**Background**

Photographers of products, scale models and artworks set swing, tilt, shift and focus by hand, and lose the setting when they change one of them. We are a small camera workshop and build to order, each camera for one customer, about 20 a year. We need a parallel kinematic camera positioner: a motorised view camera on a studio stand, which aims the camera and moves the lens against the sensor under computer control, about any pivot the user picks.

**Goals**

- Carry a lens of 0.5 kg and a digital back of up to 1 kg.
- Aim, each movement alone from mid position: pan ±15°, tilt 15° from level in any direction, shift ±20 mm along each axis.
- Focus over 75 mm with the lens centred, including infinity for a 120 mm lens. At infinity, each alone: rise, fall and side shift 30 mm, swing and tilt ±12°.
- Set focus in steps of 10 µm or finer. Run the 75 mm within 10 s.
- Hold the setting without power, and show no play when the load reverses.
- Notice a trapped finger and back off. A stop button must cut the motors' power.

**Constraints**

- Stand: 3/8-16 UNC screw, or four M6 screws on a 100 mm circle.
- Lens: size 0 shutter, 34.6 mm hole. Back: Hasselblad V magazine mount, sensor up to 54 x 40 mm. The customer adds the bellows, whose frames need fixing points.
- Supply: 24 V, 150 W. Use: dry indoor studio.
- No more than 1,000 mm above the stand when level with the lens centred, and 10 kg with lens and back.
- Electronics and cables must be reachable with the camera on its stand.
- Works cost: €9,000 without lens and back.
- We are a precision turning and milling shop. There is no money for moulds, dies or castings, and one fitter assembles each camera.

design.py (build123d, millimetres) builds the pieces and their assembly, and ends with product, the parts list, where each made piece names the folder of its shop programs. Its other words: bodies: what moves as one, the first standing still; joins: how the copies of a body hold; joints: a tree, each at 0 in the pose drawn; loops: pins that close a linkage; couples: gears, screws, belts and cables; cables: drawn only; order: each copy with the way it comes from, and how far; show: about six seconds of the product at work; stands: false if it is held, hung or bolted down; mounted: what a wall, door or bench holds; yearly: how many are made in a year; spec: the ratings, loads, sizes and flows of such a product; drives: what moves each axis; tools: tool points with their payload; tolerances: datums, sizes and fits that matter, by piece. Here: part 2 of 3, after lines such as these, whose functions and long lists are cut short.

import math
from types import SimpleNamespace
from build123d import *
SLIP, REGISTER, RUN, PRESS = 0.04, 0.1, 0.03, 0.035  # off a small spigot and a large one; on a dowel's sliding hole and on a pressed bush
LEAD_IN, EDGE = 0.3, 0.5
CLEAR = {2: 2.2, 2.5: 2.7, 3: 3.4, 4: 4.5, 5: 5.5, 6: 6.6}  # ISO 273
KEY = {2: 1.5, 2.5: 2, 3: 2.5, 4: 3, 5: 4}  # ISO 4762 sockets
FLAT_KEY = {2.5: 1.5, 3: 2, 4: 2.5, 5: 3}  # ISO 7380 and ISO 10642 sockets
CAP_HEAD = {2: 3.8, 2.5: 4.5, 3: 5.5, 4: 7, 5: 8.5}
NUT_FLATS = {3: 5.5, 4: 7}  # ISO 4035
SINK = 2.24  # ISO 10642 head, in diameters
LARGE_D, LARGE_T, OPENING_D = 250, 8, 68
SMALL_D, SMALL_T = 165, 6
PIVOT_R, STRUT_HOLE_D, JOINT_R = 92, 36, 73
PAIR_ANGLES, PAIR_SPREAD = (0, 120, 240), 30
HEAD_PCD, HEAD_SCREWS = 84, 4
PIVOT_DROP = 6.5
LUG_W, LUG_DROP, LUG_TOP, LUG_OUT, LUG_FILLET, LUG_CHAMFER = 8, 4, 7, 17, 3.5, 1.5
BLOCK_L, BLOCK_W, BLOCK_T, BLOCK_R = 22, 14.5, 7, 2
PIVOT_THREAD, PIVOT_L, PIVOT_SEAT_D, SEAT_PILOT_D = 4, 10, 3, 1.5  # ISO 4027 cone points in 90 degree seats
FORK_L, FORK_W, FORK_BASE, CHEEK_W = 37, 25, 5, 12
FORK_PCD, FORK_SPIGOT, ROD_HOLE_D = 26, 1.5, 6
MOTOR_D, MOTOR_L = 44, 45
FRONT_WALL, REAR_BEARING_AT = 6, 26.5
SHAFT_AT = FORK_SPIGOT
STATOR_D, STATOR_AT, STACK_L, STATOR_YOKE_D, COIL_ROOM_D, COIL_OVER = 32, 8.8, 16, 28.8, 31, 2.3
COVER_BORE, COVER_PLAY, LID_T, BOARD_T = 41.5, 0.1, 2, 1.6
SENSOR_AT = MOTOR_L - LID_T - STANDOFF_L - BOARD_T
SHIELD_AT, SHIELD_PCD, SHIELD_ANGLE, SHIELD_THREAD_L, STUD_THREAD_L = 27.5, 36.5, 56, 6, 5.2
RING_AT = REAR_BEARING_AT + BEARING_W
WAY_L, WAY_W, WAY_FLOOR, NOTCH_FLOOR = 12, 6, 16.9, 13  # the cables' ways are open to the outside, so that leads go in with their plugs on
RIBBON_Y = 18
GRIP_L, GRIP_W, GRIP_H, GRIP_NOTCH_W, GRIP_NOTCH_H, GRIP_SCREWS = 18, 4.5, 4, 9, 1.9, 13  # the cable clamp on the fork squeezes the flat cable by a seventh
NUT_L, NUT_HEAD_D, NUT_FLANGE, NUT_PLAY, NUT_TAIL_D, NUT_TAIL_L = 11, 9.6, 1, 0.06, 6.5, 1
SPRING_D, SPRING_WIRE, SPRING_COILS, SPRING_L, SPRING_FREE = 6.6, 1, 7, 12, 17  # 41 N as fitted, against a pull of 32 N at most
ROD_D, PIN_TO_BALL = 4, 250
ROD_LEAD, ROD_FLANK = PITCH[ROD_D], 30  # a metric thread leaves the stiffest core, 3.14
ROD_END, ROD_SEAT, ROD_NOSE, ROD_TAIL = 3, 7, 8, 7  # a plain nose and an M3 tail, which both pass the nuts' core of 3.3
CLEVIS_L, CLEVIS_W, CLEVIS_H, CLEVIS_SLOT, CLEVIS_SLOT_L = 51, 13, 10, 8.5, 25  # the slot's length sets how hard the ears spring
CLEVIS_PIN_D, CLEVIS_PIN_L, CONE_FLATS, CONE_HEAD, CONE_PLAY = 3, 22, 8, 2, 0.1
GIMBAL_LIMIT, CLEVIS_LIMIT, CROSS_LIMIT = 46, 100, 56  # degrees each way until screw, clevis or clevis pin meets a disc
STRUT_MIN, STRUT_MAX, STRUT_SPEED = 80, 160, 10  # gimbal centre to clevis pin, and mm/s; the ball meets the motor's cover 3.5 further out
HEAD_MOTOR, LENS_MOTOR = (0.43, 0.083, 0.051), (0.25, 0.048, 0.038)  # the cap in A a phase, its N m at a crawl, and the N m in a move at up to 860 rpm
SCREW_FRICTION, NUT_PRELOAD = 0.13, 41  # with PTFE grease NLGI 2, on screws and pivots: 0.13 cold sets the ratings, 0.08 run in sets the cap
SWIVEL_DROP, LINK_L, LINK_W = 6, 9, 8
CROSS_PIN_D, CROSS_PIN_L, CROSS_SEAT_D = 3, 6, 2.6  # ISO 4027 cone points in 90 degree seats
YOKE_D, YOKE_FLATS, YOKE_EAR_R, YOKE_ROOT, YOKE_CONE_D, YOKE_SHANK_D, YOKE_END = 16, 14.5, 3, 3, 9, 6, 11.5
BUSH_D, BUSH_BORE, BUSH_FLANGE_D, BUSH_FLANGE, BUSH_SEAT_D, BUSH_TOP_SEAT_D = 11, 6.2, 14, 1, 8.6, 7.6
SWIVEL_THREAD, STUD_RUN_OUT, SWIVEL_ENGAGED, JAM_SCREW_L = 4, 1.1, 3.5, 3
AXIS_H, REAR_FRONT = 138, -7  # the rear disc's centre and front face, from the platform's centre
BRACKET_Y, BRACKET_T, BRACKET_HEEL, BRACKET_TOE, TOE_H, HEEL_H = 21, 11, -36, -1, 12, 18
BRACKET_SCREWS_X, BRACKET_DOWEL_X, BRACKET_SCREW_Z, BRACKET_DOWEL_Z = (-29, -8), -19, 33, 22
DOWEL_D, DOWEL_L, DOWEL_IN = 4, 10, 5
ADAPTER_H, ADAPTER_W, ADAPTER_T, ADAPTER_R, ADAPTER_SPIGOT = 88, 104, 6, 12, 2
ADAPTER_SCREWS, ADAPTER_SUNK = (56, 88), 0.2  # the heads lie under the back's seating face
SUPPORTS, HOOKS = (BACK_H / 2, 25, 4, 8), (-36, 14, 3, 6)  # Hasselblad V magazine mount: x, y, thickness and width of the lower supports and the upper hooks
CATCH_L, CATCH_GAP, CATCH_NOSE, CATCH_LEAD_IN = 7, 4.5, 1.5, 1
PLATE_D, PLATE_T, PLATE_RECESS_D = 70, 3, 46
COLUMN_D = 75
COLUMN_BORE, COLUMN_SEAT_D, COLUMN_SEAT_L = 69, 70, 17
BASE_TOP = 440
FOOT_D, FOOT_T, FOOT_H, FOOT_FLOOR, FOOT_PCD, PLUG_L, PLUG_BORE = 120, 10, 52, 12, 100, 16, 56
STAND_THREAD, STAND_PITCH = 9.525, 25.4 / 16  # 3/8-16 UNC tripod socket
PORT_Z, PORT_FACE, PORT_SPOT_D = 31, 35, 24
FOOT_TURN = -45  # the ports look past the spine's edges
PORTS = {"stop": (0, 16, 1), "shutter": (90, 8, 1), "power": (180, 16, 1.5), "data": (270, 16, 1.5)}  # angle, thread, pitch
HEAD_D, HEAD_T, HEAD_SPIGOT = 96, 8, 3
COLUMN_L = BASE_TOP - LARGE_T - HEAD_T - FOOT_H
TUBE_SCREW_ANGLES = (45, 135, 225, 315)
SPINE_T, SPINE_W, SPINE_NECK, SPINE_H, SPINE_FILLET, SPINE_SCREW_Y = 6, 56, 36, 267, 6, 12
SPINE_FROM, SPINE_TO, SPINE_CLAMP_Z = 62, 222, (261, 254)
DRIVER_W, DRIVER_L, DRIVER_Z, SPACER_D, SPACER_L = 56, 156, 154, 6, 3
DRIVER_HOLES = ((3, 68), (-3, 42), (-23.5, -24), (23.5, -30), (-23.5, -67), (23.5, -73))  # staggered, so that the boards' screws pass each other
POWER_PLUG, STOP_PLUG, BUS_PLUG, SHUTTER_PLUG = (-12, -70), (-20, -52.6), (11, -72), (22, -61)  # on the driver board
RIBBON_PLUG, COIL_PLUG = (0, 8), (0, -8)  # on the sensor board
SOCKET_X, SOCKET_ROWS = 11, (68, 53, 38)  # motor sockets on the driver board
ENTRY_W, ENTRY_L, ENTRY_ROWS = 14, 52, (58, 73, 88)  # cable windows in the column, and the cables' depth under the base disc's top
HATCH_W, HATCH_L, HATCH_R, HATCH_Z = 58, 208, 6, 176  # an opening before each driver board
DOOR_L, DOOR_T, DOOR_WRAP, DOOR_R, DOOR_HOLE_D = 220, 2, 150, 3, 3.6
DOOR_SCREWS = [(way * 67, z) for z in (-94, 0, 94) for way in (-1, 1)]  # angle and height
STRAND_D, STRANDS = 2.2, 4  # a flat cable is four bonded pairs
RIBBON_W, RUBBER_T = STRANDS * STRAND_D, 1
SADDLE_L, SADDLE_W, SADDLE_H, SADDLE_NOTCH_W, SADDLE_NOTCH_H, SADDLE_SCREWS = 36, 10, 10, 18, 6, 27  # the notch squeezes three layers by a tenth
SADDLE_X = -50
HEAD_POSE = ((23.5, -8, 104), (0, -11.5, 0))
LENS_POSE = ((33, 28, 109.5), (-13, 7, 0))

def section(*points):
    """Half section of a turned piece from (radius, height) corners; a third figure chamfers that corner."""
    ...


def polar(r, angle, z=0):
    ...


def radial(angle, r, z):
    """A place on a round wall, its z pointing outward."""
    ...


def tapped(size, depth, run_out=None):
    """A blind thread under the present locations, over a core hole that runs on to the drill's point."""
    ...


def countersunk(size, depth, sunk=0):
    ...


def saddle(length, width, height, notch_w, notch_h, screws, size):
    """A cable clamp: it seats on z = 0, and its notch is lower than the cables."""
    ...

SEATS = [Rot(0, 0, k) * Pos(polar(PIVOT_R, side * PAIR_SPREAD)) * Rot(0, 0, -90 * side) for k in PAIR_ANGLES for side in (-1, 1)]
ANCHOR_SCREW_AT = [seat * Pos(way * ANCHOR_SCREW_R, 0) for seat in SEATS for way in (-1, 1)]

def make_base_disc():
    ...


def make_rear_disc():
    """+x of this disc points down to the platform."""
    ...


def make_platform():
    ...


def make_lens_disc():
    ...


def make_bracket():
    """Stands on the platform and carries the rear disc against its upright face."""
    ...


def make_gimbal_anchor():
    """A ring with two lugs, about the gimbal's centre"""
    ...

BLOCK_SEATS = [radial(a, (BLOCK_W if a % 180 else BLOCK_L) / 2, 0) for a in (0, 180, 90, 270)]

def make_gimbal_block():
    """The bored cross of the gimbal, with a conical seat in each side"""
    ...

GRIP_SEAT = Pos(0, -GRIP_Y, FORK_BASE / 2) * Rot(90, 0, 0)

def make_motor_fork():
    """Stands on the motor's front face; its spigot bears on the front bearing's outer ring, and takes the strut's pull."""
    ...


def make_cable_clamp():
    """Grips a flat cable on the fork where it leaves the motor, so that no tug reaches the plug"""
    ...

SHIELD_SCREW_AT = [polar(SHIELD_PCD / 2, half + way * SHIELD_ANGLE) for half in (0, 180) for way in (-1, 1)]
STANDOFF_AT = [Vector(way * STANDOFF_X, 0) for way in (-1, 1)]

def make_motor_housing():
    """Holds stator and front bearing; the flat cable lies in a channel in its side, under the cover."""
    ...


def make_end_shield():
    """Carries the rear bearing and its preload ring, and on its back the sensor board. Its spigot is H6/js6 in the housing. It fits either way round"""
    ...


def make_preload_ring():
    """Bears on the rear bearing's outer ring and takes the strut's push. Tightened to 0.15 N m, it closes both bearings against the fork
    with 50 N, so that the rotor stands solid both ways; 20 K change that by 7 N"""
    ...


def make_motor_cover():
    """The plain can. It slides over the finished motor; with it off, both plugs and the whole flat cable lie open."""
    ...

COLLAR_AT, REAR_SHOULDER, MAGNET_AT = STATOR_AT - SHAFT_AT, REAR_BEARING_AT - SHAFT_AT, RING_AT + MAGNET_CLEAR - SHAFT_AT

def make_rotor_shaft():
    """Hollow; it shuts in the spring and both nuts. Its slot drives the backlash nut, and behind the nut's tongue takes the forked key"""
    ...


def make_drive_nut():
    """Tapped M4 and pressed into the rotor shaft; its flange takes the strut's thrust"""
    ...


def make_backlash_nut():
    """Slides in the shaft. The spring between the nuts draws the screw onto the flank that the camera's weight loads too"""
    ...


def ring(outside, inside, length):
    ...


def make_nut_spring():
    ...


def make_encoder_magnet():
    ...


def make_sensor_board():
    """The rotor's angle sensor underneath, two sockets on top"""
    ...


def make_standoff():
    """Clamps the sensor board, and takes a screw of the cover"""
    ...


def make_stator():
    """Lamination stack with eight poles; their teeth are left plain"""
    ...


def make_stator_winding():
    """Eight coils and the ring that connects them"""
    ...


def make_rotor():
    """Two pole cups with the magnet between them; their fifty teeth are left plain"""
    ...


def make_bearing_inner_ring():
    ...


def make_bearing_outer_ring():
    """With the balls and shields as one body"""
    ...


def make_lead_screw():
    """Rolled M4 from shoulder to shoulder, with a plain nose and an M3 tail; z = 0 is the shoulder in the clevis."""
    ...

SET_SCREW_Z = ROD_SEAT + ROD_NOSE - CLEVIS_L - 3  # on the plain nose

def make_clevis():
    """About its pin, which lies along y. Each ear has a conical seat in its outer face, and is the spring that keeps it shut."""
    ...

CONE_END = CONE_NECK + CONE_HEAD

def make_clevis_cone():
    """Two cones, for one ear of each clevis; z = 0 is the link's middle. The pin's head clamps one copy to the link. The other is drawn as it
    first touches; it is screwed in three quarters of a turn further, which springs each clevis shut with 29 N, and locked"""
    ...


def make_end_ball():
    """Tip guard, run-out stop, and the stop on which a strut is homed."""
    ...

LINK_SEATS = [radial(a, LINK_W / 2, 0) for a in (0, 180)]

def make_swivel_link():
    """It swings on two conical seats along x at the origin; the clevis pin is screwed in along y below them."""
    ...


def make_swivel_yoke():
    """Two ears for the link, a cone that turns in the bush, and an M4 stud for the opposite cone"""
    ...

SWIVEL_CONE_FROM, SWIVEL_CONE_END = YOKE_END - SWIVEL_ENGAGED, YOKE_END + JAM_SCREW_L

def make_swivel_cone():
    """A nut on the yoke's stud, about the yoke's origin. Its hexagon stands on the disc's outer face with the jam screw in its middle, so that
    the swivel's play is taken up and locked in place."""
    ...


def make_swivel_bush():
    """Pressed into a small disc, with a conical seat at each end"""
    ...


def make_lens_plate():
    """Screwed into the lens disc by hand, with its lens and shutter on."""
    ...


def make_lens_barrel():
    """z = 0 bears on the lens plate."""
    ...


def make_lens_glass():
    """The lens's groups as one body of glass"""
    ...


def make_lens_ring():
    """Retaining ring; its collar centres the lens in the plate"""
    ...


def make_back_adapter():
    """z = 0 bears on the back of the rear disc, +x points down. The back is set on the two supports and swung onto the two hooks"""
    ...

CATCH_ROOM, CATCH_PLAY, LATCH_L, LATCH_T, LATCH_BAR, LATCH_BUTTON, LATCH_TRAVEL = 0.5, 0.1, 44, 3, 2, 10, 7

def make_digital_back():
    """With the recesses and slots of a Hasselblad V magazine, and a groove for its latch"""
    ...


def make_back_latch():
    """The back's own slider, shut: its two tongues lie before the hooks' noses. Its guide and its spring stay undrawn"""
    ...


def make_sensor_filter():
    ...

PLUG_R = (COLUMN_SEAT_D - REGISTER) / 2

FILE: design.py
FOOT_OUTSIDE = [(FOOT_D / 2, 0, EDGE), (FOOT_D / 2, FOOT_T, 1), (COLUMN_D / 2, FOOT_T), (COLUMN_D / 2, FOOT_H, EDGE), (PLUG_R, FOOT_H), (PLUG_R, FOOT_H + PLUG_L, 1)]
FOOT_INSIDE = [(PLUG_BORE / 2, FOOT_H + PLUG_L, EDGE), (PLUG_BORE / 2, FOOT_FLOOR), (STAND_THREAD / 2, FOOT_FLOOR), (STAND_THREAD / 2, 0)]
FOOT_SPINE_SCREWS = [polar(way * SPINE_SCREW_Y, 90 - FOOT_TURN) for way in (-1, 1)]
FOOT_TUBE_ANGLES = [a - FOOT_TURN for a in TUBE_SCREW_ANGLES]


def make_column_foot():
    """Bolts to the stand, and carries the sockets and the stop button"""
    with BuildPart() as foot:
        revolve(section(*FOOT_OUTSIDE, *FOOT_INSIDE), Axis.Z)
        with Locations((0, 0, FOOT_T)), PolarLocations(FOOT_PCD / 2, 4, 45):
            Hole(CLEAR[6] / 2, FOOT_T)
        with Locations(*[Pos(at) * Rot(180, 0, 0) for at in FOOT_SPINE_SCREWS]):
            countersunk(3, FOOT_FLOOR)
        for angle, size, _ in PORTS.values():
            with Locations(radial(angle, COLUMN_D / 2, PORT_Z)):
                CounterBoreHole(size / 2, PORT_SPOT_D / 2, COLUMN_D / 2 - PORT_FACE, COLUMN_D / 4)
        with Locations(*[radial(a, PLUG_R, FOOT_H + PLUG_L / 2) for a in FOOT_TUBE_ANGLES]):
            Hole(5 / 2, PLUG_L / 2)
    return foot.part


ENTRY_Z = BASE_TOP - ENTRY_ROWS[1] - FOOT_H
DOORS = [Rot(0, 0, turn) * Pos(0, 0, HATCH_Z) for turn in (180, 0)]
DOOR_SCREW_AT = [door * radial(a, COLUMN_D / 2, z) for door in DOORS for a, z in DOOR_SCREWS]
COLUMN_OUTSIDE = [(COLUMN_D / 2, 0, EDGE), (COLUMN_D / 2, COLUMN_L, EDGE)]
COLUMN_INSIDE = [(COLUMN_SEAT_D / 2, COLUMN_L, EDGE), (COLUMN_SEAT_D / 2, COLUMN_L - COLUMN_SEAT_L), (COLUMN_BORE / 2, COLUMN_L - COLUMN_SEAT_L - EDGE),
                 (COLUMN_BORE / 2, COLUMN_SEAT_L + EDGE), (COLUMN_SEAT_D / 2, COLUMN_SEAT_L), (COLUMN_SEAT_D / 2, 0, EDGE)]


def cable_windows():
    with BuildSketch(Plane.YZ, mode=Mode.PRIVATE) as windows:
        with Locations(*[(way * SOCKET_X, ENTRY_Z) for way in (-1, 1)]):
            SlotOverall(ENTRY_L, ENTRY_W, rotation=90)
    return windows.sketch


def hatch():
    with BuildSketch(Plane.YZ, mode=Mode.PRIVATE) as opening:
        with Locations((0, HATCH_Z - FOOT_H)):
            RectangleRounded(HATCH_W, HATCH_L, HATCH_R)
    return opening.sketch


def make_column():
    windows, opening = cable_windows(), hatch()
    with BuildPart() as column:
        revolve(section(*COLUMN_OUTSIDE, *COLUMN_INSIDE), Axis.Z)
        with Locations(*[radial(a, COLUMN_D / 2, z) for a in TUBE_SCREW_ANGLES for z in (PLUG_L / 2, COLUMN_L - PLUG_L / 2)]):
            Hole(CLEAR[5] / 2, PLUG_L / 2)
        extrude(windows, amount=-COLUMN_D, mode=Mode.SUBTRACT)
        extrude(opening, amount=COLUMN_D, both=True, mode=Mode.SUBTRACT)
        with Locations((0, 0, -FOOT_H)), Locations(*DOOR_SCREW_AT):
            Hole(3 / 2, COLUMN_D - COLUMN_BORE)
    return column.part


def make_service_door():
    """Opens one driver board with its plugs and its cable clamp; screwed on, it stiffens the column"""
    with BuildPart() as door:
        with BuildSketch(Plane.XZ.rotated((0, 0, -DOOR_WRAP / 2))):
            with Locations((COLUMN_D / 2, 0)):
                Rectangle(DOOR_T, DOOR_L, align=(Align.MIN, Align.CENTER))
        revolve(axis=Axis.Z, revolution_arc=DOOR_WRAP)
        fillet(door.edges().sort_by(SortBy.LENGTH)[:4], DOOR_R)
        with Locations(*[radial(a, COLUMN_D / 2 + DOOR_T, z) for a, z in DOOR_SCREWS]):
            Hole(DOOR_HOLE_D / 2, 2 * DOOR_T)
    return door.part


def make_edge_guard():
    """Lines a cable window of the column"""
    with BuildPart() as guard:
        for outside, inside, lip in ((COLUMN_D + 2 * RUBBER_T, COLUMN_D, RUBBER_T), (COLUMN_D, COLUMN_BORE, 0)):
            with BuildPart():
                with BuildSketch(Plane.YZ):
                    with Locations((SOCKET_X, 0)):
                        SlotOverall(ENTRY_L + 2 * lip, ENTRY_W + 2 * lip, rotation=90)
                        SlotOverall(ENTRY_L - 2 * RUBBER_T, ENTRY_W - 2 * RUBBER_T, rotation=90, mode=Mode.SUBTRACT)
                extrude(amount=-COLUMN_D)
                Cylinder(outside / 2, 2 * ENTRY_L, mode=Mode.INTERSECT)
                Cylinder(inside / 2, 2 * ENTRY_L, mode=Mode.SUBTRACT)
    return guard.part


HEAD_OUTSIDE = [(PLUG_R, -PLUG_L, 1), (PLUG_R, 0), (HEAD_D / 2, 0, EDGE), (HEAD_D / 2, HEAD_T, EDGE), ((OPENING_D - REGISTER) / 2, HEAD_T), ((OPENING_D - REGISTER) / 2, HEAD_T + HEAD_SPIGOT, EDGE)]
HEAD_INSIDE = [(PLUG_BORE / 2, HEAD_T + HEAD_SPIGOT, 1), (PLUG_BORE / 2, -PLUG_L, 1)]


def make_column_head():
    """The flange between column and base disc"""
    with BuildPart() as head:
        revolve(section(*HEAD_OUTSIDE, *HEAD_INSIDE), Axis.Z)
        with Locations((0, 0, HEAD_T)), PolarLocations(HEAD_PCD / 2, HEAD_SCREWS, 45):
            Hole(5 / 2, HEAD_T)
        with Locations(*[radial(a, PLUG_R, -PLUG_L / 2) for a in TUBE_SCREW_ANGLES]):
            Hole(5 / 2, PLUG_L / 2)
    return head.part


SPINE_HALF = [(SPINE_NECK / 2, 0), (SPINE_NECK / 2, SPINE_FROM, SPINE_FILLET), (SPINE_W / 2, SPINE_FROM), (SPINE_W / 2, SPINE_TO), (SPINE_NECK / 2, SPINE_TO, SPINE_FILLET), (SPINE_NECK / 2, SPINE_H)]
SPINE_OUTLINE = SPINE_HALF + [(-p[0], *p[1:]) for p in reversed(SPINE_HALF)]
SPINE_HOLES = [(way * x, y + DRIVER_Z - FOOT_FLOOR) for x, y in DRIVER_HOLES for way in (-1, 1)] + [(way * SADDLE_SCREWS / 2, z) for z in SPINE_CLAMP_Z for way in (-1, 1)]
SPINE_THREAD_L = 9


def make_board_spine():
    """Carries and cools a driver board on each face"""
    thread = tapped(3, SPINE_THREAD_L)
    with BuildPart() as spine:
        with BuildSketch() as plan:
            Polygon(*[p[:2] for p in SPINE_OUTLINE], align=None)
            fillet([plan.vertices().sort_by_distance((*p[:2], 0))[0] for p in SPINE_OUTLINE if len(p) == 3], SPINE_FILLET)
            with Locations(*SPINE_HOLES):
                Circle(3 / 2, mode=Mode.SUBTRACT)
        extrude(amount=SPINE_T / 2, both=True)
        with Locations(*[Pos(way * SPINE_SCREW_Y, 0) * Rot(90, 0, 0) for way in (-1, 1)]):
            add(thread, mode=Mode.SUBTRACT)
    return spine.part


DRIVER_HOLE_D, DRIVER_CORNER = 3.2, 2


def make_driver_board():
    """Microcontroller, six stepper drivers and the RS485 link"""
    with BuildPart() as board:
        with BuildSketch():
            RectangleRounded(DRIVER_W, DRIVER_L, DRIVER_CORNER)
            with Locations(*DRIVER_HOLES):
                Circle(DRIVER_HOLE_D / 2, mode=Mode.SUBTRACT)
        extrude(amount=BOARD_T)
    return board.part


def make_board_spacer():
    return ring(SPACER_D, DRIVER_HOLE_D, SPACER_L)


def make_thermal_pad():
    with BuildPart() as pad:
        Box(38, 60, SPACER_L, align=(Align.CENTER, Align.CENTER, Align.MIN))
    return pad.part


def make_ribbon_clamp():
    """A saddle that grips six flat cables"""
    return saddle(SADDLE_L, SADDLE_W, SADDLE_H, SADDLE_NOTCH_W, SADDLE_NOTCH_H, SADDLE_SCREWS, 3)


PORT_L = 13  # how far a panel part reaches in


def panel_socket(thread, nose, length):
    with BuildPart(mode=Mode.PRIVATE) as socket:
        with BuildSketch():
            RegularPolygon((thread + 3) / 2, 6, major_radius=False)
        extrude(amount=3)
        revolve(section((0, -PORT_L), (thread / 2 - 1.5, -PORT_L), (thread / 2 - 1.5, -8), (thread / 2, -8, EDGE), (thread / 2, 1), (nose / 2, 2), (nose / 2, length, EDGE),
                        (nose / 2 - 1.5, length), (nose / 2 - 1.5, 5), (0, 5)), Axis.Z)
    return socket.part


def make_power_inlet():
    return panel_socket(PORTS["power"][1], 12, 15)


def make_data_socket():
    return panel_socket(PORTS["data"][1], 14, 13)


def make_shutter_socket():
    return panel_socket(PORTS["shutter"][1], 8, 11)


def make_stop_button():
    """Its head, which is pushed in and latches, is drawn in one with its body"""
    r = PORTS["stop"][1] / 2
    with BuildPart() as button:
        revolve(section((0, -PORT_L), (r - 1.5, -PORT_L), (r - 1.5, -8), (r, -8, EDGE), (r, 0), (11, 0), (11, 5, 1), (6, 5), (6, 11), (15, 11), (15, 20, 4), (0, 20)), Axis.Z)
    return button.part


# ---------------------------------------------------------------- standard fasteners
def keyed(outline, key, top, depth):
    with BuildPart(mode=Mode.PRIVATE) as screw:
        revolve(section(*outline), Axis.Z)
        with BuildSketch(Plane.XY.offset(top)):
            RegularPolygon(key / 2, 6, major_radius=False)
        extrude(amount=-depth, mode=Mode.SUBTRACT)
    return screw.part


def make_cap_screw(d, length):
    return keyed([(0, -length), (d / 2, -length, 0.12 * d), (d / 2, 0), (CAP_HEAD[d] / 2, 0), (CAP_HEAD[d] / 2, d, 0.09 * d), (0, d)], KEY[d], d, 0.55 * d)


def make_countersunk_screw(d, length):
    return keyed([(0, -length), (d / 2, -length, 0.1 * d), (d / 2, -(SINK - 1) * d / 2), (SINK * d / 2, 0), (0, 0)], FLAT_KEY[d], 0, 0.44 * d)


def make_button_screw(d, length):
    return keyed([(0, -length), (d / 2, -length, 0.12 * d), (d / 2, 0), (0.95 * d, 0), (0.95 * d, 0.08 * d), (0.86 * d, 0.22 * d), (0.65 * d, 0.42 * d), (0.39 * d, 0.55 * d), (0, 0.55 * d)], FLAT_KEY[d], 0.55 * d, 0.33 * d)


def make_set_screw(d, length):
    return keyed([(0, -length), (d / 2, -length, 0.12 * d), (d / 2, 0), (0, 0)], d / 2, 0, min(0.65 * d, length / 2))


def make_cone_screw(d, length):
    """ISO 4027: a point of 90 degrees, flat for a quarter of the diameter."""
    return keyed([(0, -length), (d / 8, -length), (d / 2, 3 * d / 8 - length), (d / 2, 0), (0, 0)], d / 2, 0, 0.6 * d)


def make_thin_nut(d):
    flats = NUT_FLATS[d] / 2
    corner = flats / math.cos(math.radians(30))
    with BuildPart() as nut:
        with BuildSketch():
            RegularPolygon(corner, 6)
        extrude(amount=d / 2)
        revolve(section((d / 2, 0), (flats, 0), (flats + d / 4, d / 4 * 0.8), (flats + d / 4, d / 2 - d / 4 * 0.8), (flats, d / 2), (d / 2, d / 2)), Axis.Z, mode=Mode.INTERSECT)
    return nut.part


def make_dowel(d, length):
    with BuildPart() as pin:
        revolve(section((0, 0), (d / 2, 0, 0.1 * d), (d / 2, length, 0.1 * d), (0, length)), Axis.Z)
    return pin.part


# ---------------------------------------------------------------- kinematics
FLIP = Rot(180, 0, 0)


def point(place, *at):
    return (place * Pos(*at)).position


def heading(place, *along):
    return point(place, *along) - place.position


def frame(origin, x, z):
    return Location(Plane(origin, x_dir=x, z_dir=z))


def posed(pose):
    return Pos(*pose[0]) * Rot(*pose[1])


def solve(large, small):
    """Places of the three swivels and six struts between a large and a small disc. Each pair of struts
    swings as one plane about the line through its two gimbals."""
    swivels, struts, normal = [], [], heading(small, 0, 0, 1)
    for k, angle in enumerate(PAIR_ANGLES):
        anchors = [large * seat * Pos(0, 0, -LARGE_T - PIVOT_DROP) for seat in SEATS[2 * k:2 * k + 2]]
        centre = point(small, polar(JOINT_R, angle, -SWIVEL_DROP))
        across = (anchors[1].position - anchors[0].position).cross(centre - anchors[0].position).normalized()
        cross_pin = across.cross(normal).normalized()
        link = frame(centre, cross_pin, cross_pin.cross(across))
        pin = point(link, 0, 0, -LINK_L)
        swivels.append(SimpleNamespace(link=link, yoke=frame(centre, cross_pin, normal), bush=small * Pos(polar(JOINT_R, angle))))
        for anchor, turn in zip(anchors, (180, 0)):
            chord, reach = heading(anchor, 1, 0, 0), pin - anchor.position
            side = reach.cross(chord).normalized()
            motor = frame(anchor.position, side.cross(reach).normalized(), reach)
            struts.append(SimpleNamespace(anchor=anchor, block=frame(anchor.position, chord, chord.cross(side)), motor=motor, length=reach.length,
                                          can=motor * Pos(0, 0, -FORK_L) * FLIP * Rot(0, 0, turn), clevis=motor * Pos(0, 0, reach.length)))
    return swivels, struts


BASE = Pos(0, 0, BASE_TOP)
PLATFORM = BASE * posed(HEAD_POSE)
DECK = PLATFORM * Pos(0, 0, SMALL_T)
REAR = DECK * Pos(REAR_FRONT, 0, AXIS_H) * Rot(0, 90, 0)
LENS_DISC = REAR * posed(LENS_POSE)
PLATE = LENS_DISC * Pos(0, 0, SMALL_T)
ADAPTER = REAR * Pos(0, 0, -LARGE_T)
SWIVELS, STRUTS = (lower + upper for lower, upper in zip(solve(BASE, PLATFORM), solve(REAR, LENS_DISC)))
SPINE = Pos(0, 0, FOOT_FLOOR) * Rot(90, 90, 0)
DRIVERS = [Rot(0, 0, turn) * Pos(SPINE_T / 2 + SPACER_L, 0, DRIVER_Z) * Rot(90, 90, 0) for turn in (180, 0)]
SADDLES = [*[Rot(0, 0, turn) * SPINE * Pos(0, z, SPINE_T / 2) for turn, z in zip((180, 0), SPINE_CLAMP_Z)], PLATFORM * Pos(SADDLE_X, 0, 0) * FLIP * Rot(0, 0, 90)]
FOOT, BACK = Rot(0, 0, FOOT_TURN), ADAPTER * Pos(0, 0, -ADAPTER_T)
PORT_AT = {name: FOOT * radial(port[0], PORT_FACE, PORT_Z) for name, port in PORTS.items()}
TUBE_SCREW_AT = [radial(a, COLUMN_D / 2, z) for z in (FOOT_H + PLUG_L / 2, FOOT_H + COLUMN_L - PLUG_L / 2) for a in TUBE_SCREW_ANGLES]
SET_SCREW_L = 5


def pivot(seat, mouth, d, length, ear):
    """Places of a cone-point screw in its seat, and of its lock nut on the ear, which stands so far out from the seat's face."""
    return SimpleNamespace(screw=seat * Pos(0, 0, length + d / 8 - mouth / 2), nut=seat * Pos(0, 0, ear))


for s in STRUTS:
    s.pivots = [pivot(s.anchor * seat, PIVOT_SEAT_D, PIVOT_THREAD, PIVOT_L, LUG_OUT - BLOCK_L / 2) for seat in BLOCK_SEATS[:2]]
    s.pivots += [pivot(s.motor * seat, PIVOT_SEAT_D, PIVOT_THREAD, PIVOT_L, (FORK_W - BLOCK_W) / 2) for seat in BLOCK_SEATS[2:]]
    s.grip = s.can * FLIP * GRIP_SEAT
for w in SWIVELS:
    w.pivots = [pivot(w.yoke * seat, CROSS_SEAT_D, CROSS_PIN_D, CROSS_PIN_L, (YOKE_FLATS - LINK_W) / 2) for seat in LINK_SEATS]
    w.cones = [w.link * Pos(0, 0, -LINK_L) * Rot(turn, 0, 0) for turn in (90, -90)]

if __name__ == "__main__":
    anchor, block, fork = make_gimbal_anchor(), make_gimbal_block(), make_motor_fork()
    housing, shield, cover, sensor = make_motor_housing(), make_end_shield(), make_motor_cover(), make_sensor_board()
    stator, winding, rotor, shaft = make_stator(), make_stator_winding(), make_rotor(), make_rotor_shaft()
    inner, outer, preload = make_bearing_inner_ring(), make_bearing_outer_ring(), make_preload_ring()
    nut, backlash, spring = make_drive_nut(), make_backlash_nut(), make_nut_spring()
    rod, clevis, ball, magnet = make_lead_screw(), make_clevis(), make_end_ball(), make_encoder_magnet()
    link, yoke, bush, cone, swivel_cone = make_swivel_link(), make_swivel_yoke(), make_swivel_bush(), make_clevis_cone(), make_swivel_cone()
    bracket, driver, spacer, pad, ribbon_clamp = make_bracket(), make_driver_board(), make_board_spacer(), make_thermal_pad(), make_ribbon_clamp()
    cap = {size: make_cap_screw(*size) for size in ((2, 8), (2, 14), (2.5, 10), (3, 10), (3, 16))}
    sunk = {size: make_countersunk_screw(*size) for size in ((2.5, 5), (3, 10), (3, 20), (4, 12), (5, 12), (5, 14), (5, 16))}
    button = {size: make_button_screw(*size) for size in ((3, 5), (CLEVIS_PIN_D, CLEVIS_PIN_L), (5, 8))}
    thin_nut = {d: make_thin_nut(d) for d in NUT_FLATS}
    pivot_screw, cross_pin, dowel = make_cone_screw(PIVOT_THREAD, PIVOT_L), make_cone_screw(CROSS_PIN_D, CROSS_PIN_L), make_dowel(DOWEL_D, DOWEL_L)
    set_screw, jam_screw = make_set_screw(3, SET_SCREW_L), make_set_screw(SWIVEL_THREAD, JAM_SCREW_L)
    standoff, cable_clamp, guard = make_standoff(), make_cable_clamp(), make_edge_guard()
    door, sides = make_service_door(), (-BRACKET_Y, BRACKET_Y)
    assembly = Compound(children=[
        FOOT * make_column_foot(),  # Column foot-1
        Pos(0, 0, FOOT_H) * make_column(),  # Column-1
        *[Pos(0, 0, FOOT_H + ENTRY_Z) * turn * guard for turn in (Rot(), FLIP)],  # Edge guard
        Pos(0, 0, FOOT_H + COLUMN_L) * make_column_head(),  # Column head-1
        *[at * button[5, 8] for at in TUBE_SCREW_AT],  # Column screw
        *[at * door for at in DOORS],  # Service door
        *[at * Pos(0, 0, DOOR_T) * button[3, 5] for at in DOOR_SCREW_AT],  # Door screw
        PORT_AT["stop"] * make_stop_button(),  # Stop button-1
        PORT_AT["power"] * make_power_inlet(),  # Power inlet-1
        PORT_AT["data"] * make_data_socket(),  # Data socket-1
        PORT_AT["shutter"] * make_shutter_socket(),  # Shutter socket-1
        SPINE * make_board_spine(),  # Board spine-1
        *[Pos(0, y, 0) * FLIP * sunk[3, 20] for y in (-SPINE_SCREW_Y, SPINE_SCREW_Y)],  # Spine screw
        *[at * driver for at in DRIVERS],  # Driver board
        *[at * Pos(0, 0, -SPACER_L) * pad for at in DRIVERS],  # Thermal pad
        *[at * Pos(x, y, -SPACER_L) * spacer for at in DRIVERS for x, y in DRIVER_HOLES],  # Board spacer
        *[at * Pos(x, y, BOARD_T) * cap[3, 10] for at in DRIVERS for x, y in DRIVER_HOLES],  # Board screw
        *[at * ribbon_clamp for at in SADDLES],  # Ribbon clamp
        *[at * Pos(x / 2, 0, SADDLE_H) * cap[3, 16] for at in SADDLES for x in (-SADDLE_SCREWS, SADDLE_SCREWS)],  # Clamp screw
        BASE * make_base_disc(),  # Base disc-1
        *[BASE * at * sunk[5, 16] for at in PolarLocations(HEAD_PCD / 2, HEAD_SCREWS, 45)],  # Base screw
        PLATFORM * make_platform(),  # Platform-1
        *[DECK * Pos(0, y, 0) * bracket for y in sides],  # Bracket
        *[PLATFORM * Pos(x, y, 0) * FLIP * sunk[5, 12] for y in sides for x in BRACKET_SCREWS_X],  # Bracket screw
        *[DECK * Pos(BRACKET_DOWEL_X, y, DOWEL_IN - DOWEL_L) * dowel for y in sides],  # Dowel
        *[ADAPTER * Pos(AXIS_H - BRACKET_DOWEL_Z, y, -DOWEL_IN) * dowel for y in sides],  # Dowel
        REAR * make_rear_disc(),  # Rear disc-1
        *[REAR * Pos(AXIS_H - BRACKET_SCREW_Z, y, 0) * sunk[5, 14] for y in sides],  # Rear disc screw
        ADAPTER * make_back_adapter(),  # Back adapter-1
        *[ADAPTER * at * Pos(0, 0, ADAPTER_SUNK - ADAPTER_T) * FLIP * sunk[4, 12] for at in GridLocations(*ADAPTER_SCREWS, 2, 2)],  # Adapter screw
        BACK * make_digital_back(),  # Digital back-1
        BACK * make_sensor_filter(),  # Sensor filter-1
        BACK * make_back_latch(),  # Back latch-1
        LENS_DISC * make_lens_disc(),  # Lens disc-1
        PLATE * make_lens_plate(),  # Lens plate-1
        PLATE * Pos(0, 0, PLATE_T) * make_lens_barrel(),  # Lens barrel-1
        PLATE * Pos(0, 0, PLATE_T) * make_lens_glass(),  # Lens glass-1
        PLATE * make_lens_ring(),  # Lens ring-1
        *[s.anchor * anchor for s in STRUTS],  # Gimbal anchor
        *[disc * at * sunk[3, 10] for disc in (BASE, REAR) for at in ANCHOR_SCREW_AT],  # Anchor screw, thread lock
        *[s.block * block for s in STRUTS],  # Gimbal block
        *[p.screw * pivot_screw for s in STRUTS for p in s.pivots],  # Pivot screw
        *[p.nut * thin_nut[PIVOT_THREAD] for s in STRUTS for p in s.pivots],  # Pivot lock nut
        *[s.can * FLIP * fork for s in STRUTS],  # Motor fork
        *[s.can * at * FLIP * Pos(0, 0, FORK_BASE) * cap[2.5, 10] for s in STRUTS for at in PolarLocations(FORK_PCD / 2, 4, 45)],  # Fork screw, thread lock
        *[s.can * housing for s in STRUTS],  # Motor housing
        *[s.can * Pos(0, 0, STATOR_AT) * stator for s in STRUTS],  # Stator
        *[s.can * Pos(0, 0, STATOR_AT) * winding for s in STRUTS],  # Stator winding
        *[s.can * Pos(0, 0, STATOR_AT) * rotor for s in STRUTS],  # Rotor
        *[s.can * Pos(0, 0, SHAFT_AT) * shaft for s in STRUTS],  # Rotor shaft
        *[s.can * Pos(0, 0, z) * inner for s in STRUTS for z in (SHAFT_AT, REAR_BEARING_AT)],  # Bearing inner ring
        *[s.can * Pos(0, 0, z) * outer for s in STRUTS for z in (SHAFT_AT, REAR_BEARING_AT)],  # Bearing outer ring
        *[s.can * Pos(0, 0, RING_AT) * preload for s in STRUTS],  # Preload ring, thread lock
        *[s.can * Pos(0, 0, SHAFT_AT) * nut for s in STRUTS],  # Drive nut
        *[s.can * Pos(0, 0, SHAFT_AT + NUT_L) * spring for s in STRUTS],  # Nut spring
        *[s.can * Pos(0, 0, SHAFT_AT + NUT_L + SPRING_L) * backlash for s in STRUTS],  # Backlash nut
        *[s.can * Pos(0, 0, SHAFT_AT + MAGNET_AT) * magnet for s in STRUTS],  # Encoder magnet
        *[s.can * Pos(0, 0, SHIELD_AT) * shield for s in STRUTS],  # End shield
        *[s.can * Pos(at) * Pos(0, 0, SENSOR_AT) * cap[2, 14] for s in STRUTS for at in SHIELD_SCREW_AT],  # Shield screw, thread lock
        *[s.can * Pos(0, 0, SENSOR_AT) * sensor for s in STRUTS],  # Sensor board
        *[s.can * Pos(at) * Pos(0, 0, SENSOR_AT + BOARD_T) * standoff for s in STRUTS for at in STANDOFF_AT],  # Standoff, thread lock
        *[s.grip * cable_clamp for s in STRUTS],  # Cable clamp
        *[s.grip * Pos(x / 2, 0, GRIP_H) * cap[2, 8] for s in STRUTS for x in (-GRIP_SCREWS, GRIP_SCREWS)],  # Cable clamp screw, thread lock
        *[s.can * cover for s in STRUTS],  # Motor cover
        *[s.can * Pos(at) * Pos(0, 0, MOTOR_L) * sunk[2.5, 5] for s in STRUTS for at in STANDOFF_AT],  # Cover screw, thread lock
        *[s.clevis * Pos(0, 0, ROD_SEAT - CLEVIS_L) * rod for s in STRUTS],  # Lead screw
        *[s.clevis * clevis for s in STRUTS],  # Clevis
        *[s.clevis * Pos(0, -ROD_END / 2 - SET_SCREW_L, SET_SCREW_Z) * Rot(90, 0, 0) * set_screw for s in STRUTS],  # Clevis set screw, thread lock
        *[s.clevis * Pos(0, 0, -PIN_TO_BALL) * ball for s in STRUTS],  # End ball
        *[w.link * link for w in SWIVELS],  # Swivel link
        *[at * cone for w in SWIVELS for at in w.cones],  # Clevis cone
        *[w.cones[0] * Pos(0, 0, CONE_END) * button[CLEVIS_PIN_D, CLEVIS_PIN_L] for w in SWIVELS],  # Clevis pin
        *[w.cones[1] * Pos(0, 0, CONE_END) * thin_nut[CLEVIS_PIN_D] for w in SWIVELS],  # Clevis lock nut
        *[w.yoke * yoke for w in SWIVELS],  # Swivel yoke
        *[p.screw * cross_pin for w in SWIVELS for p in w.pivots],  # Cross pin
        *[p.nut * thin_nut[CROSS_PIN_D] for w in SWIVELS for p in w.pivots],  # Cross lock nut
        *[w.bush * bush for w in SWIVELS],  # Swivel bush

        *[w.yoke * swivel_cone for w in SWIVELS],  # Swivel cone
        *[w.yoke * Pos(0, 0, SWIVEL_CONE_END) * jam_screw for w in SWIVELS],  # Swivel jam screw
    ])


# ---------------------------------------------------------------- product
def copies(name, n, each=1):
    """The copies of a piece that belong to the n-th strut, swivel or board."""
    return [f"{name}-{(n - 1) * each + k + 1}" for k in range(each)]


def xyz(vector):
    return [round(v, 6) for v in vector]


def hinge(name, on, moves, place, along, limits=None):
    return {"name": name, "type": "hinge", "on": on, "moves": moves, "at": xyz(place.position), "axis": xyz(heading(place, *along)), **({"range": limits} if limits else {})}


def put(names, place, along, travel):
    return {"put": [names] if isinstance(names, str) else names, "from": xyz(heading(place, *along)), "travel": travel}


def passive(name, on, moves, place, along, zero, limit):
    """A hinge that follows the struts; it has so many degrees each way from where place's z lies along zero's."""
    now = heading(zero, *UP).get_signed_angle(heading(place, *UP), heading(place, *along))
    return hinge(name, on, moves, place, along, [round(way * limit - now, 1) for way in (-1, 1)])


def thrust(torque):
    """Newtons at the screw, rounded down to tens, for a torque of the motor in N m; the sprung nuts take their share first."""
    r = (ROD_D - 0.65 * ROD_LEAD) / 2
    lead, friction = math.atan(ROD_LEAD / (2 * math.pi * r)), math.atan(SCREW_FRICTION / math.cos(math.radians(ROD_FLANK)))
    push, drag = r * math.tan(friction + lead), r * math.tan(friction - lead)
    return 10 * math.floor((1000 * torque - NUT_PRELOAD * (push + drag)) / push / 10)


def thread(male, d, pitch, start, end):
    return {"male": male, "d": d, "pitch": pitch, "from": list(start), "to": list(end)}


X, Y, UP, DOWN, WORLD = (1, 0, 0), (0, 1, 0), (0, 0, 1), (0, 0, -1), Location()
bodies = {
    "base": [],
    "platform": ["Platform-1", "Rear disc-1", "Back adapter-1", "Digital back-1", "Sensor filter-1", "Back latch-1", "Ribbon clamp-3", *copies("Clamp screw", 3, 2), *copies("Bracket", 1, 2),
                 *copies("Bracket screw", 1, 4), *copies("Dowel", 1, 4), *copies("Rear disc screw", 1, 2), *copies("Adapter screw", 1, 4), *copies("Swivel bush", 1, 3)],
    "lens": ["Lens disc-1", "Lens plate-1", "Lens barrel-1", "Lens glass-1", "Lens ring-1", *copies("Swivel bush", 2, 3)],
}
joints, loops, couples, drives, joins, units, swivel_units = [], [], [], [], [], [], []


def set_pivots(screws, nuts, pivots):
    """The first screw is run in until a feeler gauge slides in the gap, and locked. The second is tightened to 0.06 N m, which closes
    both cones with 80 N, and locked."""
    return [step for screw, nut, at in zip(screws, nuts, pivots) for step in (put(screw, at.screw, UP, 14), put(nut, at.screw, UP, 8))]


for n, s in enumerate(STRUTS, 1):
    disc, (_, crawling, running) = ("base", HEAD_MOTOR) if n <= 6 else ("platform", LENS_MOTOR)
    one = lambda *names: [f"{name}-{n}" for name in names]
    pivots, nuts, inners, outers = copies("Pivot screw", n, 4), copies("Pivot lock nut", n, 4), copies("Bearing inner ring", n, 2), copies("Bearing outer ring", n, 2)
    fork_screws, shield_screws, standoffs, cover_screws, clamp_screws = (copies(f"{name}, thread lock", n, each) for name, each in (
        ("Fork screw", 4), ("Shield screw", 4), ("Standoff", 2), ("Cover screw", 2), ("Cable clamp screw", 2)))
    bodies[disc] += [*one("Gimbal anchor"), *copies("Anchor screw, thread lock", n, 2), *pivots[:2], *nuts[:2]]
    bodies[f"gimbal {n}"] = one("Gimbal block")
    bodies[f"motor {n}"] = [*one("Motor housing", "Motor fork", "Stator", "Stator winding", "Preload ring, thread lock", "End shield", "Cable clamp", "Motor cover", "Sensor board"),
                            *pivots[2:], *nuts[2:], *outers, *fork_screws, *shield_screws, *standoffs, *cover_screws, *clamp_screws]
    bodies[f"rotor {n}"] = [*one("Rotor shaft", "Rotor", "Drive nut", "Nut spring", "Backlash nut", "Encoder magnet"), *inners]
    bodies[f"screw {n}"] = one("Lead screw", "Clevis", "Clevis set screw, thread lock", "End ball")
    # A strut's range is the controller's; only homing goes past it. As in any hexapod, the six can't all use it at will. The controller keeps each gimbal
    # 4 degrees inside its limit, and the head within 20 degrees of level, 20 degrees of pan and 25 mm of shift, far from the linkage's singular poses.
    # There the full payload pushes a head strut with 55 N and pulls it with 32 N at most, and a lens strut with 14 N. The controller also works out
    # the six forces along each move, from the masses of lens and back, and refuses a move that would pass these.
    # The tails of neighbouring pairs lean together as their struts shorten: it refuses as well a move that would bring two end balls within 2 mm.
    stroke = [round(end - s.length, 2) for end in (STRUT_MIN, STRUT_MAX)]
    joints += [passive(f"gimbal lean {n}", disc, f"gimbal {n}", s.block, X, s.anchor, GIMBAL_LIMIT), passive(f"gimbal swing {n}", f"gimbal {n}", f"motor {n}", s.motor, Y, s.block, GIMBAL_LIMIT),
               hinge(f"rotor {n}", f"motor {n}", f"rotor {n}", s.can, DOWN), {**hinge(f"strut {n}", f"motor {n}", f"screw {n}", s.can, DOWN, stroke), "type": "slide"}]
    couples += [{"follows": f"rotor {n}", "drive": f"strut {n}", "ratio": -360 / ROD_LEAD, "between": one(nut, "Lead screw")} for nut in ("Drive nut", "Backlash nut")]
    drives.append({"joint": f"strut {n}", "by": one("Stator", "Rotor"), "rated": thrust(running), "peak": thrust(crawling), "speed": STRUT_SPEED})
    joins += [[*one("Stator", "Motor housing"), "glue"], [*one("Encoder magnet", "Rotor shaft"), "glue"],
              *[[part, *one("Rotor shaft"), "press"] for part in (*one("Rotor", "Drive nut"), *inners)]]
    units.append([
        {"group": f"rotor {n}", "steps": [{"put": one("Rotor shaft")}, put(one("Backlash nut"), s.can, DOWN, 36), put(one("Nut spring"), s.can, DOWN, 26), put(one("Drive nut"), s.can, DOWN, 15),
                                          put(one("Rotor"), s.can, UP, 30), put([inners[0], outers[0]], s.can, DOWN, 12), put([inners[1], outers[1]], s.can, UP, 12), put(one("Encoder magnet"), s.can, UP, 6)]},
        {"group": f"motor {n}", "steps": [
            {"put": one("Motor housing")}, put(one("Stator", "Stator winding"), s.can, UP, 30), put(f"@rotor {n}", s.can, UP, 36), put(one("End shield"), s.can, UP, 14), put(shield_screws, s.can, UP, 18),
            put(one("Motor fork"), s.can, DOWN, 8), put(fork_screws, s.can, DOWN, 50), put(one("Preload ring, thread lock"), s.can, UP, 8), put(one("Sensor board"), s.can, UP, 8), put(standoffs, s.can, UP, 10),
            put(one("Cable clamp"), s.grip, UP, 8), put(clamp_screws, s.grip, UP, 10), put(one("Motor cover"), s.can, UP, 50), put(cover_screws, s.can, UP, 8),
            put(one("Gimbal block"), s.can, DOWN, 20), *set_pivots(pivots[2:], nuts[2:], s.pivots[2:]), put(one("Gimbal anchor"), s.anchor, UP, 20), *set_pivots(pivots[:2], nuts[:2], s.pivots[:2])]}])
for k, w in enumerate(SWIVELS, 1):
    disc, pin = "platform" if k <= 3 else "lens", w.link * Pos(0, 0, -LINK_L)
    cones, cross_pins, nuts = copies("Clevis cone", k, 2), copies("Cross pin", k, 2), copies("Cross lock nut", k, 2)
    bodies[f"link {k}"] = [f"Swivel link-{k}", f"Clevis pin-{k}", f"Clevis lock nut-{k}", *cones]
    bodies[f"yoke {k}"] = [f"Swivel yoke-{k}", f"Swivel cone-{k}", f"Swivel jam screw-{k}", *cross_pins, *nuts]
    joints += [passive(f"clevis {k}", f"screw {2 * k - 1}", f"link {k}", pin, heading(pin.inverse() * STRUTS[2 * k - 2].clevis, *Y), STRUTS[2 * k - 2].clevis, CLEVIS_LIMIT),
               passive(f"cross {k}", f"link {k}", f"yoke {k}", w.yoke, X, w.link, CROSS_LIMIT)]
    loops.append({"between": [f"screw {2 * k}", f"link {k}"], "at": xyz(pin.position), "axis": xyz(heading(pin, *Y))})
    if k in (1, 4):
        joints.append(hinge(f"swivel {k}", f"yoke {k}", disc, w.bush, UP))
    else:  # one for each of the bush's two conical seats
        loops += [{"between": [f"yoke {k}", disc], "at": xyz(point(w.bush, 0, 0, z)), "axis": xyz(heading(w.bush, *UP))} for z in (-BUSH_FLANGE, SMALL_T)]
    joins.append([f"Swivel bush-{k}", "Platform-1" if k <= 3 else "Lens disc-1", "press"])
    # The swivel cone is tightened to 0.15 N m, which closes the bush's two seats with 120 N, and held while the jam screw is drawn up against the stud.
    swivel_units.append([
        {"group": f"link {k}", "steps": [{"put": [f"Swivel link-{k}"]}, *[put(f"Clevis-{n}", STRUTS[n - 1].clevis, DOWN, 20) for n in (2 * k - 1, 2 * k)], put(cones[0], w.cones[0], UP, 10),
                                         put(f"Clevis pin-{k}", w.cones[0], UP, 25), put(cones[1], w.cones[1], UP, 12), put(f"Clevis lock nut-{k}", w.cones[1], UP, 6)]},
        put(f"Swivel yoke-{k}", w.yoke, DOWN, 10), put(f"Swivel cone-{k}", w.yoke, UP, 12), put(f"Swivel jam screw-{k}", w.yoke, UP, 6),
        put(f"@link {k}", w.link, DOWN, 10), *set_pivots(cross_pins, nuts, w.pivots)])
joins += [[f"Dowel-{k}", "Platform-1" if k <= 2 else "Rear disc-1", "press"] for k in range(1, 5)]
joins += [[copy, seat, "glue"] for name, count, seat in (("Thermal pad", 2, "Board spine-1"), ("Board spacer", 12, "Board spine-1"), ("Edge guard", 2, "Column-1")) for copy in copies(name, 1, count)]


def stage_steps(stage, large, small, disc):
    """Six motor units go behind the large disc. The small disc comes with its swivels and clevises on, and the screws are run into them."""
    struts, steps = range(6 * stage - 5, 6 * stage + 1), []
    for n in struts:
        steps += [*units[n - 1], put(f"@motor {n}", large, DOWN, 25), put(copies("Anchor screw, thread lock", n, 2), large, UP, 15)]
    steps.append(put(disc, small, UP, 15))
    for n in struts:
        at = STRUTS[n - 1].motor
        steps += [put(f"Lead screw-{n}", at, DOWN, 230), put(f"Clevis set screw, thread lock-{n}", at, (0, -1, 0), 10), put(f"End ball-{n}", at, DOWN, 12)]
    return steps


# The stator's glue cures on an expanding mandrel that stands in the housing's bearing seat and in the end shield's, so that its bore is centred
# whatever its outside is. With every fit at its limit the rotor is then off centre by 0.008 (mandrel), 0.010 (spigot), 0.011 (bearing seats),
# 0.012 (bearings' run-out) and 0.009 (seats, shaft and rotor's run-out): 0.05 of the air gap's 0.06, and 0.02 as they usually add up.
# A mandrel through the nuts and the front bearing's seat keeps the rotor off the stator until the end shield is on.
# Coil lead and flat cable are laid in from the side and plugged in, and the angle sensor is trimmed, before cable clamp and cover go on; the flat cables
# are plugged to the driver boards before the ribbon clamps and doors go on.
# A lead screw is greased and turned in from behind by the socket in its tail, while the forked key holds the rotor through the cover. It is pushed against
# the nut spring until the drive nut takes it, run on into the clevis, whose thread has the same pitch, and tightened to 0.4 N m on its nose;
# meanwhile the small disc lies on a spacer jig.
order = [
    {"put": ["Column foot-1"]},
    *[put(name, PORT_AT[port], UP, 20) for name, port in (("Stop button-1", "stop"), ("Power inlet-1", "power"), ("Data socket-1", "data"), ("Shutter socket-1", "shutter"))],
    put("Board spine-1", WORLD, UP, 70), put(copies("Spine screw", 1, 2), WORLD, DOWN, 25),
    *[put([f"Thermal pad-{k}", *copies("Board spacer", k, 6)], at, UP, 10) for k, at in enumerate(DRIVERS, 1)],
    put("Column-1", WORLD, UP, 230), put(copies("Edge guard", 1, 2), WORLD, (-1, 0, 0), 12), put("Column head-1", WORLD, UP, 30), *[put(f"Column screw-{k}", at, UP, 14) for k, at in enumerate(TUBE_SCREW_AT, 1)],
    put("Base disc-1", WORLD, UP, 10), put(copies("Base screw", 1, 4), WORLD, UP, 20),
    {"group": "platform", "steps": [{"put": ["Platform-1"]}, put(copies("Swivel bush", 1, 3), PLATFORM, DOWN, 10), put(copies("Dowel", 1, 2), PLATFORM, UP, 10), put(copies("Bracket", 1, 2), PLATFORM, UP, 10),
                                    put(copies("Bracket screw", 1, 4), PLATFORM, DOWN, 16), *sum(swivel_units[:3], [])]},
    *stage_steps(1, BASE, PLATFORM, "@platform"),
    {"group": "rear disc", "steps": [{"put": ["Rear disc-1"]}, put(copies("Dowel", 2, 2), REAR, DOWN, 10), put("Back adapter-1", REAR, DOWN, 10), put(copies("Adapter screw", 1, 4), REAR, DOWN, 16)]},
    put("@rear disc", REAR, UP, 20), put(copies("Rear disc screw", 1, 2), REAR, UP, 18),
    {"group": "lens disc", "steps": [{"put": ["Lens disc-1"]}, put(copies("Swivel bush", 2, 3), PLATE, DOWN, 10), *sum(swivel_units[3:], [])]},
    *stage_steps(2, REAR, LENS_DISC, "@lens disc"),
    {"group": "lens", "steps": [{"put": ["Lens plate-1"]}, put(["Lens barrel-1", "Lens glass-1"], PLATE, UP, 20), put("Lens ring-1", PLATE, DOWN, 18)]},
    put("@lens", PLATE, UP, 25),
    {"put": ["Digital back-1", "Sensor filter-1"], "turn": {"at": xyz(point(BACK, SUPPORTS[0] - CATCH_NOSE, 0, -CATCH_GAP)), "axis": xyz(heading(BACK, 0, -1, 0)), "angle": 7},
     "path": [xyz(heading(BACK, -3, 0, 0)), xyz(heading(BACK, 0, 0, -20))]},
    {"put": ["Back latch-1"], "path": [xyz(heading(BACK, 0, LATCH_TRAVEL, 0)), xyz(heading(BACK, -10, 0, 0))]},  # it comes in the back, and is only slid shut
    *[step for k, at in enumerate(DRIVERS, 1) for step in (put(f"Driver board-{k}", at, UP, 40), put(copies("Board screw", k, 6), at, UP, 45))],
    *[step for k, at in enumerate(SADDLES, 1) for step in (put(f"Ribbon clamp-{k}", at, UP, 15), put(copies("Clamp screw", k, 2), at, UP, 20))],
    *[put(f"Service door-{k}", at, X, 35) for k, at in enumerate(DOORS, 1)], *[put(f"Door screw-{k}", at, UP, 8) for k, at in enumerate(DOOR_SCREW_AT, 1)],
]


def move(head, lens, seconds):
    """The twelve strut travels that bring platform and lens disc to these poses."""
    struts = solve(WORLD, posed(head))[1] + solve(WORLD, posed(lens))[1]
    return {"move": {f"strut {n}": round(new.length - old.length, 1) for n, (new, old) in enumerate(zip(struts, STRUTS), 1)}, "seconds": seconds}


show = [
    move(((0, 0, 105), (0, 0, 0)), ((0, 0, 97), (0, 0, 0)), 1.2),  # level, focused far
    move(((0, 0, 135), (0, 0, 0)), ((0, 0, 150), (0, 0, 0)), 1.2),  # raised, focused near
    move(((-10, 0, 110), (0, 12, 15)), ((-20, 0, 115), (0, -12, 0)), 1.2),  # looking down, with rise and tilt
    move(((0, 10, 105), (8, 0, -15)), ((0, -20, 110), (12, 0, 0)), 1.2),  # panned, with shift and swing
    move(HEAD_POSE, LENS_POSE, 1.2),
]


# ---------------------------------------------------------------- cables
GREY = "#b4bcc6 plastic"
GH_H, XH_H, VH_H, VH_PITCH, XH_PITCH = 4.5, 7.5, 11, 3.96, 2.5  # heights and pitches of the JST GH, XH and VH sockets
WIRE_D, COIL_LEAD_D, WRAP_R, LAYER = 1.6, 1.2, 39, 2.4
SQUEEZED = SADDLE_NOTCH_H / 3
PLUG_Z, SOCKET_DEPTH, LEAD_BEND, LEAD_LOOP_R = SENSOR_AT + BOARD_T + GH_H / 2, 1.8, 5, 17.5
WAVES, WAVES_AT, WAVE_R, WAVE_X = 6, 283, 9, (6, 28)  # the upper cables' slack, folded into the column


def way(body, place, at, along, across=X):
    """A station on a cable's way: the body that carries it, its point, its heading and the direction of its width."""
    along, across = heading(place, *along).normalized(), heading(place, *across)
    return body, point(place, *at), along, (across - along * across.dot(along)).normalized()


def elbow(body, place, corner, start, end, radius, across=X):
    """Three stations of a quarter turn about a corner, from one heading to another."""
    corner, start, end = Vector(corner), Vector(start), Vector(end)
    centre = corner + (end - start) * radius
    return [way(body, place, centre + (start * math.sin(a) - end * math.cos(a)) * radius, start * math.cos(a) + end * math.sin(a), across) for a in (0, math.pi / 4, math.pi / 2)]


def cable(d, finish, ways, offset=0):
    through, before = [], ways[0][3]
    for body, at, along, across in ways:
        before = across if across.dot(before) >= 0 else -across
        through.append([body, xyz(at + before * offset), xyz(along)])
    return {"d": d, "finish": finish, "through": through}


def ribbon(n, ways):
    """The flat cable of a strut: along these ways, through the clamp on the fork, along the housing's channel to the sensor board"""
    motor, can, mouth = f"motor {n}", STRUTS[n - 1].can, RIBBON_PLUG[1] + SOCKET_DEPTH
    ways = [*ways, way(motor, can, (0, RIBBON_Y, -FORK_BASE), UP), *elbow(motor, can, (0, RIBBON_Y, PLUG_Z), UP, (0, -1, 0), RIBBON_Y - mouth)]
    return [cable(STRAND_D, GREY, ways, (k + 0.5) * STRAND_D - RIBBON_W / 2) for k in range(STRANDS)]


def coil_leads(n):
    """A pair for each phase, from the winding through the end shield's notch, and in a slack bow to the sensor board"""
    motor, can = f"motor {n}", STRUTS[n - 1].can
    ways = [way(motor, can, (0, -NOTCH_FLOOR - 1, STATOR_AT + STACK_L + 1), UP), *elbow(motor, can, (0, -LEAD_LOOP_R, PLUG_Z), UP, Y, LEAD_BEND),
            way(motor, can, (0, COIL_PLUG[1] - SOCKET_DEPTH, PLUG_Z), Y)]
    return [cable(COIL_LEAD_D, finish, ways, side * COIL_LEAD_D / 2) for side, finish in ((-1, "red plastic"), (1, "blue plastic"))]


def plug(board, at, height, across=X):
    return way("base", DRIVERS[board - 1], (*at, BOARD_T + height), UP, across)


def riser(board, side, layer):
    """From a socket of a driver board up through the clamp on the spine"""
    row, turned = SOCKET_ROWS[layer], Rot(0, 0, 180 * (2 - board))
    return [plug(board, (side * SOCKET_X, row), GH_H, (0, side, 0.2)), way("base", turned, (25 + layer * LAYER, side * (SOCKET_X - 3), DRIVER_Z + row + 16), UP, Y),
            *[way("base", SADDLES[board - 1], (side * RIBBON_W / 2, along * SADDLE_W / 2, (layer + 0.5) * SQUEEZED), Y) for along in (-1, 1)]]


def lower_ribbon(n, side, row, *onward):
    """Up the column, out of a window in its back, round it, on by (point, heading, width) and over an arch into the motor.
    Its pairs are parted where it turns on edge."""
    z, can, lane = BASE_TOP - ENTRY_ROWS[row], STRUTS[n - 1].can, -5.5 - 9 * row
    ways = [*riser(1, -side, row), way("base", WORLD, (lane, side * (SOCKET_X - 3), BASE_TOP - 130), UP, Y),
            *elbow("base", WORLD, (lane, side * SOCKET_X, z), UP, (-1, 0, 0), 11.5, (1, 0, 1))[:2 if row == 2 else 3],
            *elbow("base", WORLD, (-44, side * SOCKET_X, z), (-1, 0, 0), (0, side, 0), 9, UP)[:3 if onward else 1]]
    ways += [way("base", Rot(0, 0, side * 110), (WRAP_R, 0, z), (0, -side, 0), UP)] * bool(onward)
    ways += [way("base", Pos(0, 0, z), *[(v[0], side * v[1], v[2]) for v in station]) for station in onward]
    return ribbon(n, [*ways, way(f"motor {n}", can, (0, RIBBON_Y + 12, -16), (0, -1, 0))])


def waves(y, layer):
    """To and fro across the column in quarter turns; the layers lie one inside the other."""
    ways, out = [], (layer - 1) * LAYER
    for k in range(WAVES):
        across = (-1) ** k
        z, (start, end) = WAVES_AT + (2 * k + 1) * WAVE_R - across * out, WAVE_X[::across]
        ways += elbow("base", WORLD, (start + out, y, z), UP, (across, 0, 0), WAVE_R - across * out, Y)[bool(k):]
        ways += elbow("base", WORLD, (end + out, y, z), (across, 0, 0), UP, WAVE_R + across * out, Y)
    return ways


def upper_ribbon(n, side, layer, arch, *onward):
    """Up the column in waves that give it slack, in a bow to the platform, round its rear edge and on by (point, heading, width) behind the rear disc
    to the top of an arch before the motor."""
    y, deep = side * RIBBON_W / 2, (2.5 - layer) * SQUEEZED
    ways = [*riser(2, side, layer), *waves(y, layer), way("base", BASE, (4 + layer * LAYER, y, -18), UP, Y),
            way("base", BASE, (18 + 5 * layer, y - 2, 36), (0.3 + 0.1 * layer, 0, 1), Y), way("platform", PLATFORM, (-8 + 8 * layer, y + 4, -22), (0.05, 0, 1), Y),
            way("platform", PLATFORM, (-30 + 8 * layer, y, -deep), (-1, 0, 0), Y), *[way("platform", SADDLES[2], (-y, along * SADDLE_W / 2, deep), Y) for along in (-1, 1)],
            way("platform", PLATFORM, (-78, side * 13, -deep - 1), (-1, side * 0.5, 0.1), Y), way("platform", DECK, (-92 - deep, side * 26, 22), (0.15, 0, 1), Y)]
    ways += [way("platform", DECK, *[(v[0], side * v[1], v[2]) for v in station]) for station in onward]
    return ribbon(n, [*ways, way(f"motor {n}", STRUTS[n - 1].can, (side * arch[0], *arch[1:]), (-side * arch[0], RIBBON_Y - arch[1], 0))])


def wire(finish, board, at, height, port, side, lift, *onward, d=WIRE_D):
    """From a plug on a driver board down into the foot, by points and headings as for the board on the +x side, and along a port's axis
    onto its contact"""
    turned, facing, radius = Rot(0, 0, 180 * (2 - board)), FOOT * Rot(0, 0, PORTS[port][0]), WIRE_BEND - lift
    return cable(d, finish, [plug(board, at, height), *[way("base", turned, *station, Y) for station in onward],
                             *elbow("base", facing, (PORT_IN - CONTACT_L - radius, side, PORT_Z + lift), DOWN, X, radius, Y), way("base", facing, (PORT_IN, side, PORT_Z + lift), X, Y)])


PORT_IN, CONTACT_L, WIRE_BEND = PORT_FACE - PORT_L, 3, 7
cables = [strand for n in range(1, len(STRUTS) + 1) for strand in coil_leads(n)]
for side, (back, front, flank) in ((-1, (5, 1, 6)), (1, (4, 2, 3))):
    cables += lower_ribbon(back, side, 0)
    cables += lower_ribbon(front, side, 1, ((12, 38, 0), (1, -0.25, 0), UP), ((31, 40, 12), (0.4, 0.5, 1), (-0.6, -1, 0.8)))
    cables += lower_ribbon(flank, side, 2, ((8, 42, 2), (1, 0.1, 0.15), UP), ((25, 50, 20), (0.2, 0.5, 1), (-1, 0.3, 0)))
for side, (low, middle, high) in ((-1, (7, 12, 11)), (1, (8, 9, 10))):
    cables += upper_ribbon(low, side, 0, (13, 26, -18), ((-70, 22, 69), (0.8, 0, 1), Y))
    cables += upper_ribbon(middle, side, 1, (0, 30, -15), ((-48, 24, 72), (1, 0.2, 0.8), Y), ((-32, 48, 93), (0, 1, 0.6), X))
    cables += upper_ribbon(high, side, 2, (12, 29, -19), ((-46, 22, 67), (1, 0.2, 0.6), Y), ((-28, 42, 86), (0.1, 1, 0.9), X), ((-29, 56, 115), (0, 0.1, 1), X), ((-31, 53, 160), (0, -0.2, 1), X))
for pole, finish in enumerate(("red plastic", "black plastic")):
    power, stop, lift = (POWER_PLUG[0] + pole * VH_PITCH, POWER_PLUG[1]), (STOP_PLUG[0], STOP_PLUG[1] + pole * XH_PITCH), 2 - 4 * pole
    from_power, from_stop = ((25.5, power[0] + 2, 76), DOWN), ((23 + 2 * pole, stop[0] + 2, 92), DOWN)
    round_spine = [((17, -15 - pole, 66 - 3 * pole), (-0.8, -0.6, -0.6)), ((0, -23, 62 - 3 * pole), (-1, 0, -0.1)), ((-9, -9, 59 - 3 * pole), (0, 1, -0.2))]
    cables += [wire(finish, 1, power, VH_H, "power", -1.8, lift, from_power), wire(finish, 2, power, VH_H, "power", 1.8, lift, from_power, *round_spine),
               wire("yellow plastic", 2, stop, XH_H, "stop", -1.8, lift, from_stop, ((15 + 3 * pole, -17 + 2 * pole, 70), (-0.4, 0.1, -1))),
               wire("yellow plastic", 1, stop, XH_H, "stop", 1.8, lift, from_stop, *round_spine)]
from_bus = (21, BUS_PLUG[0], 73), DOWN
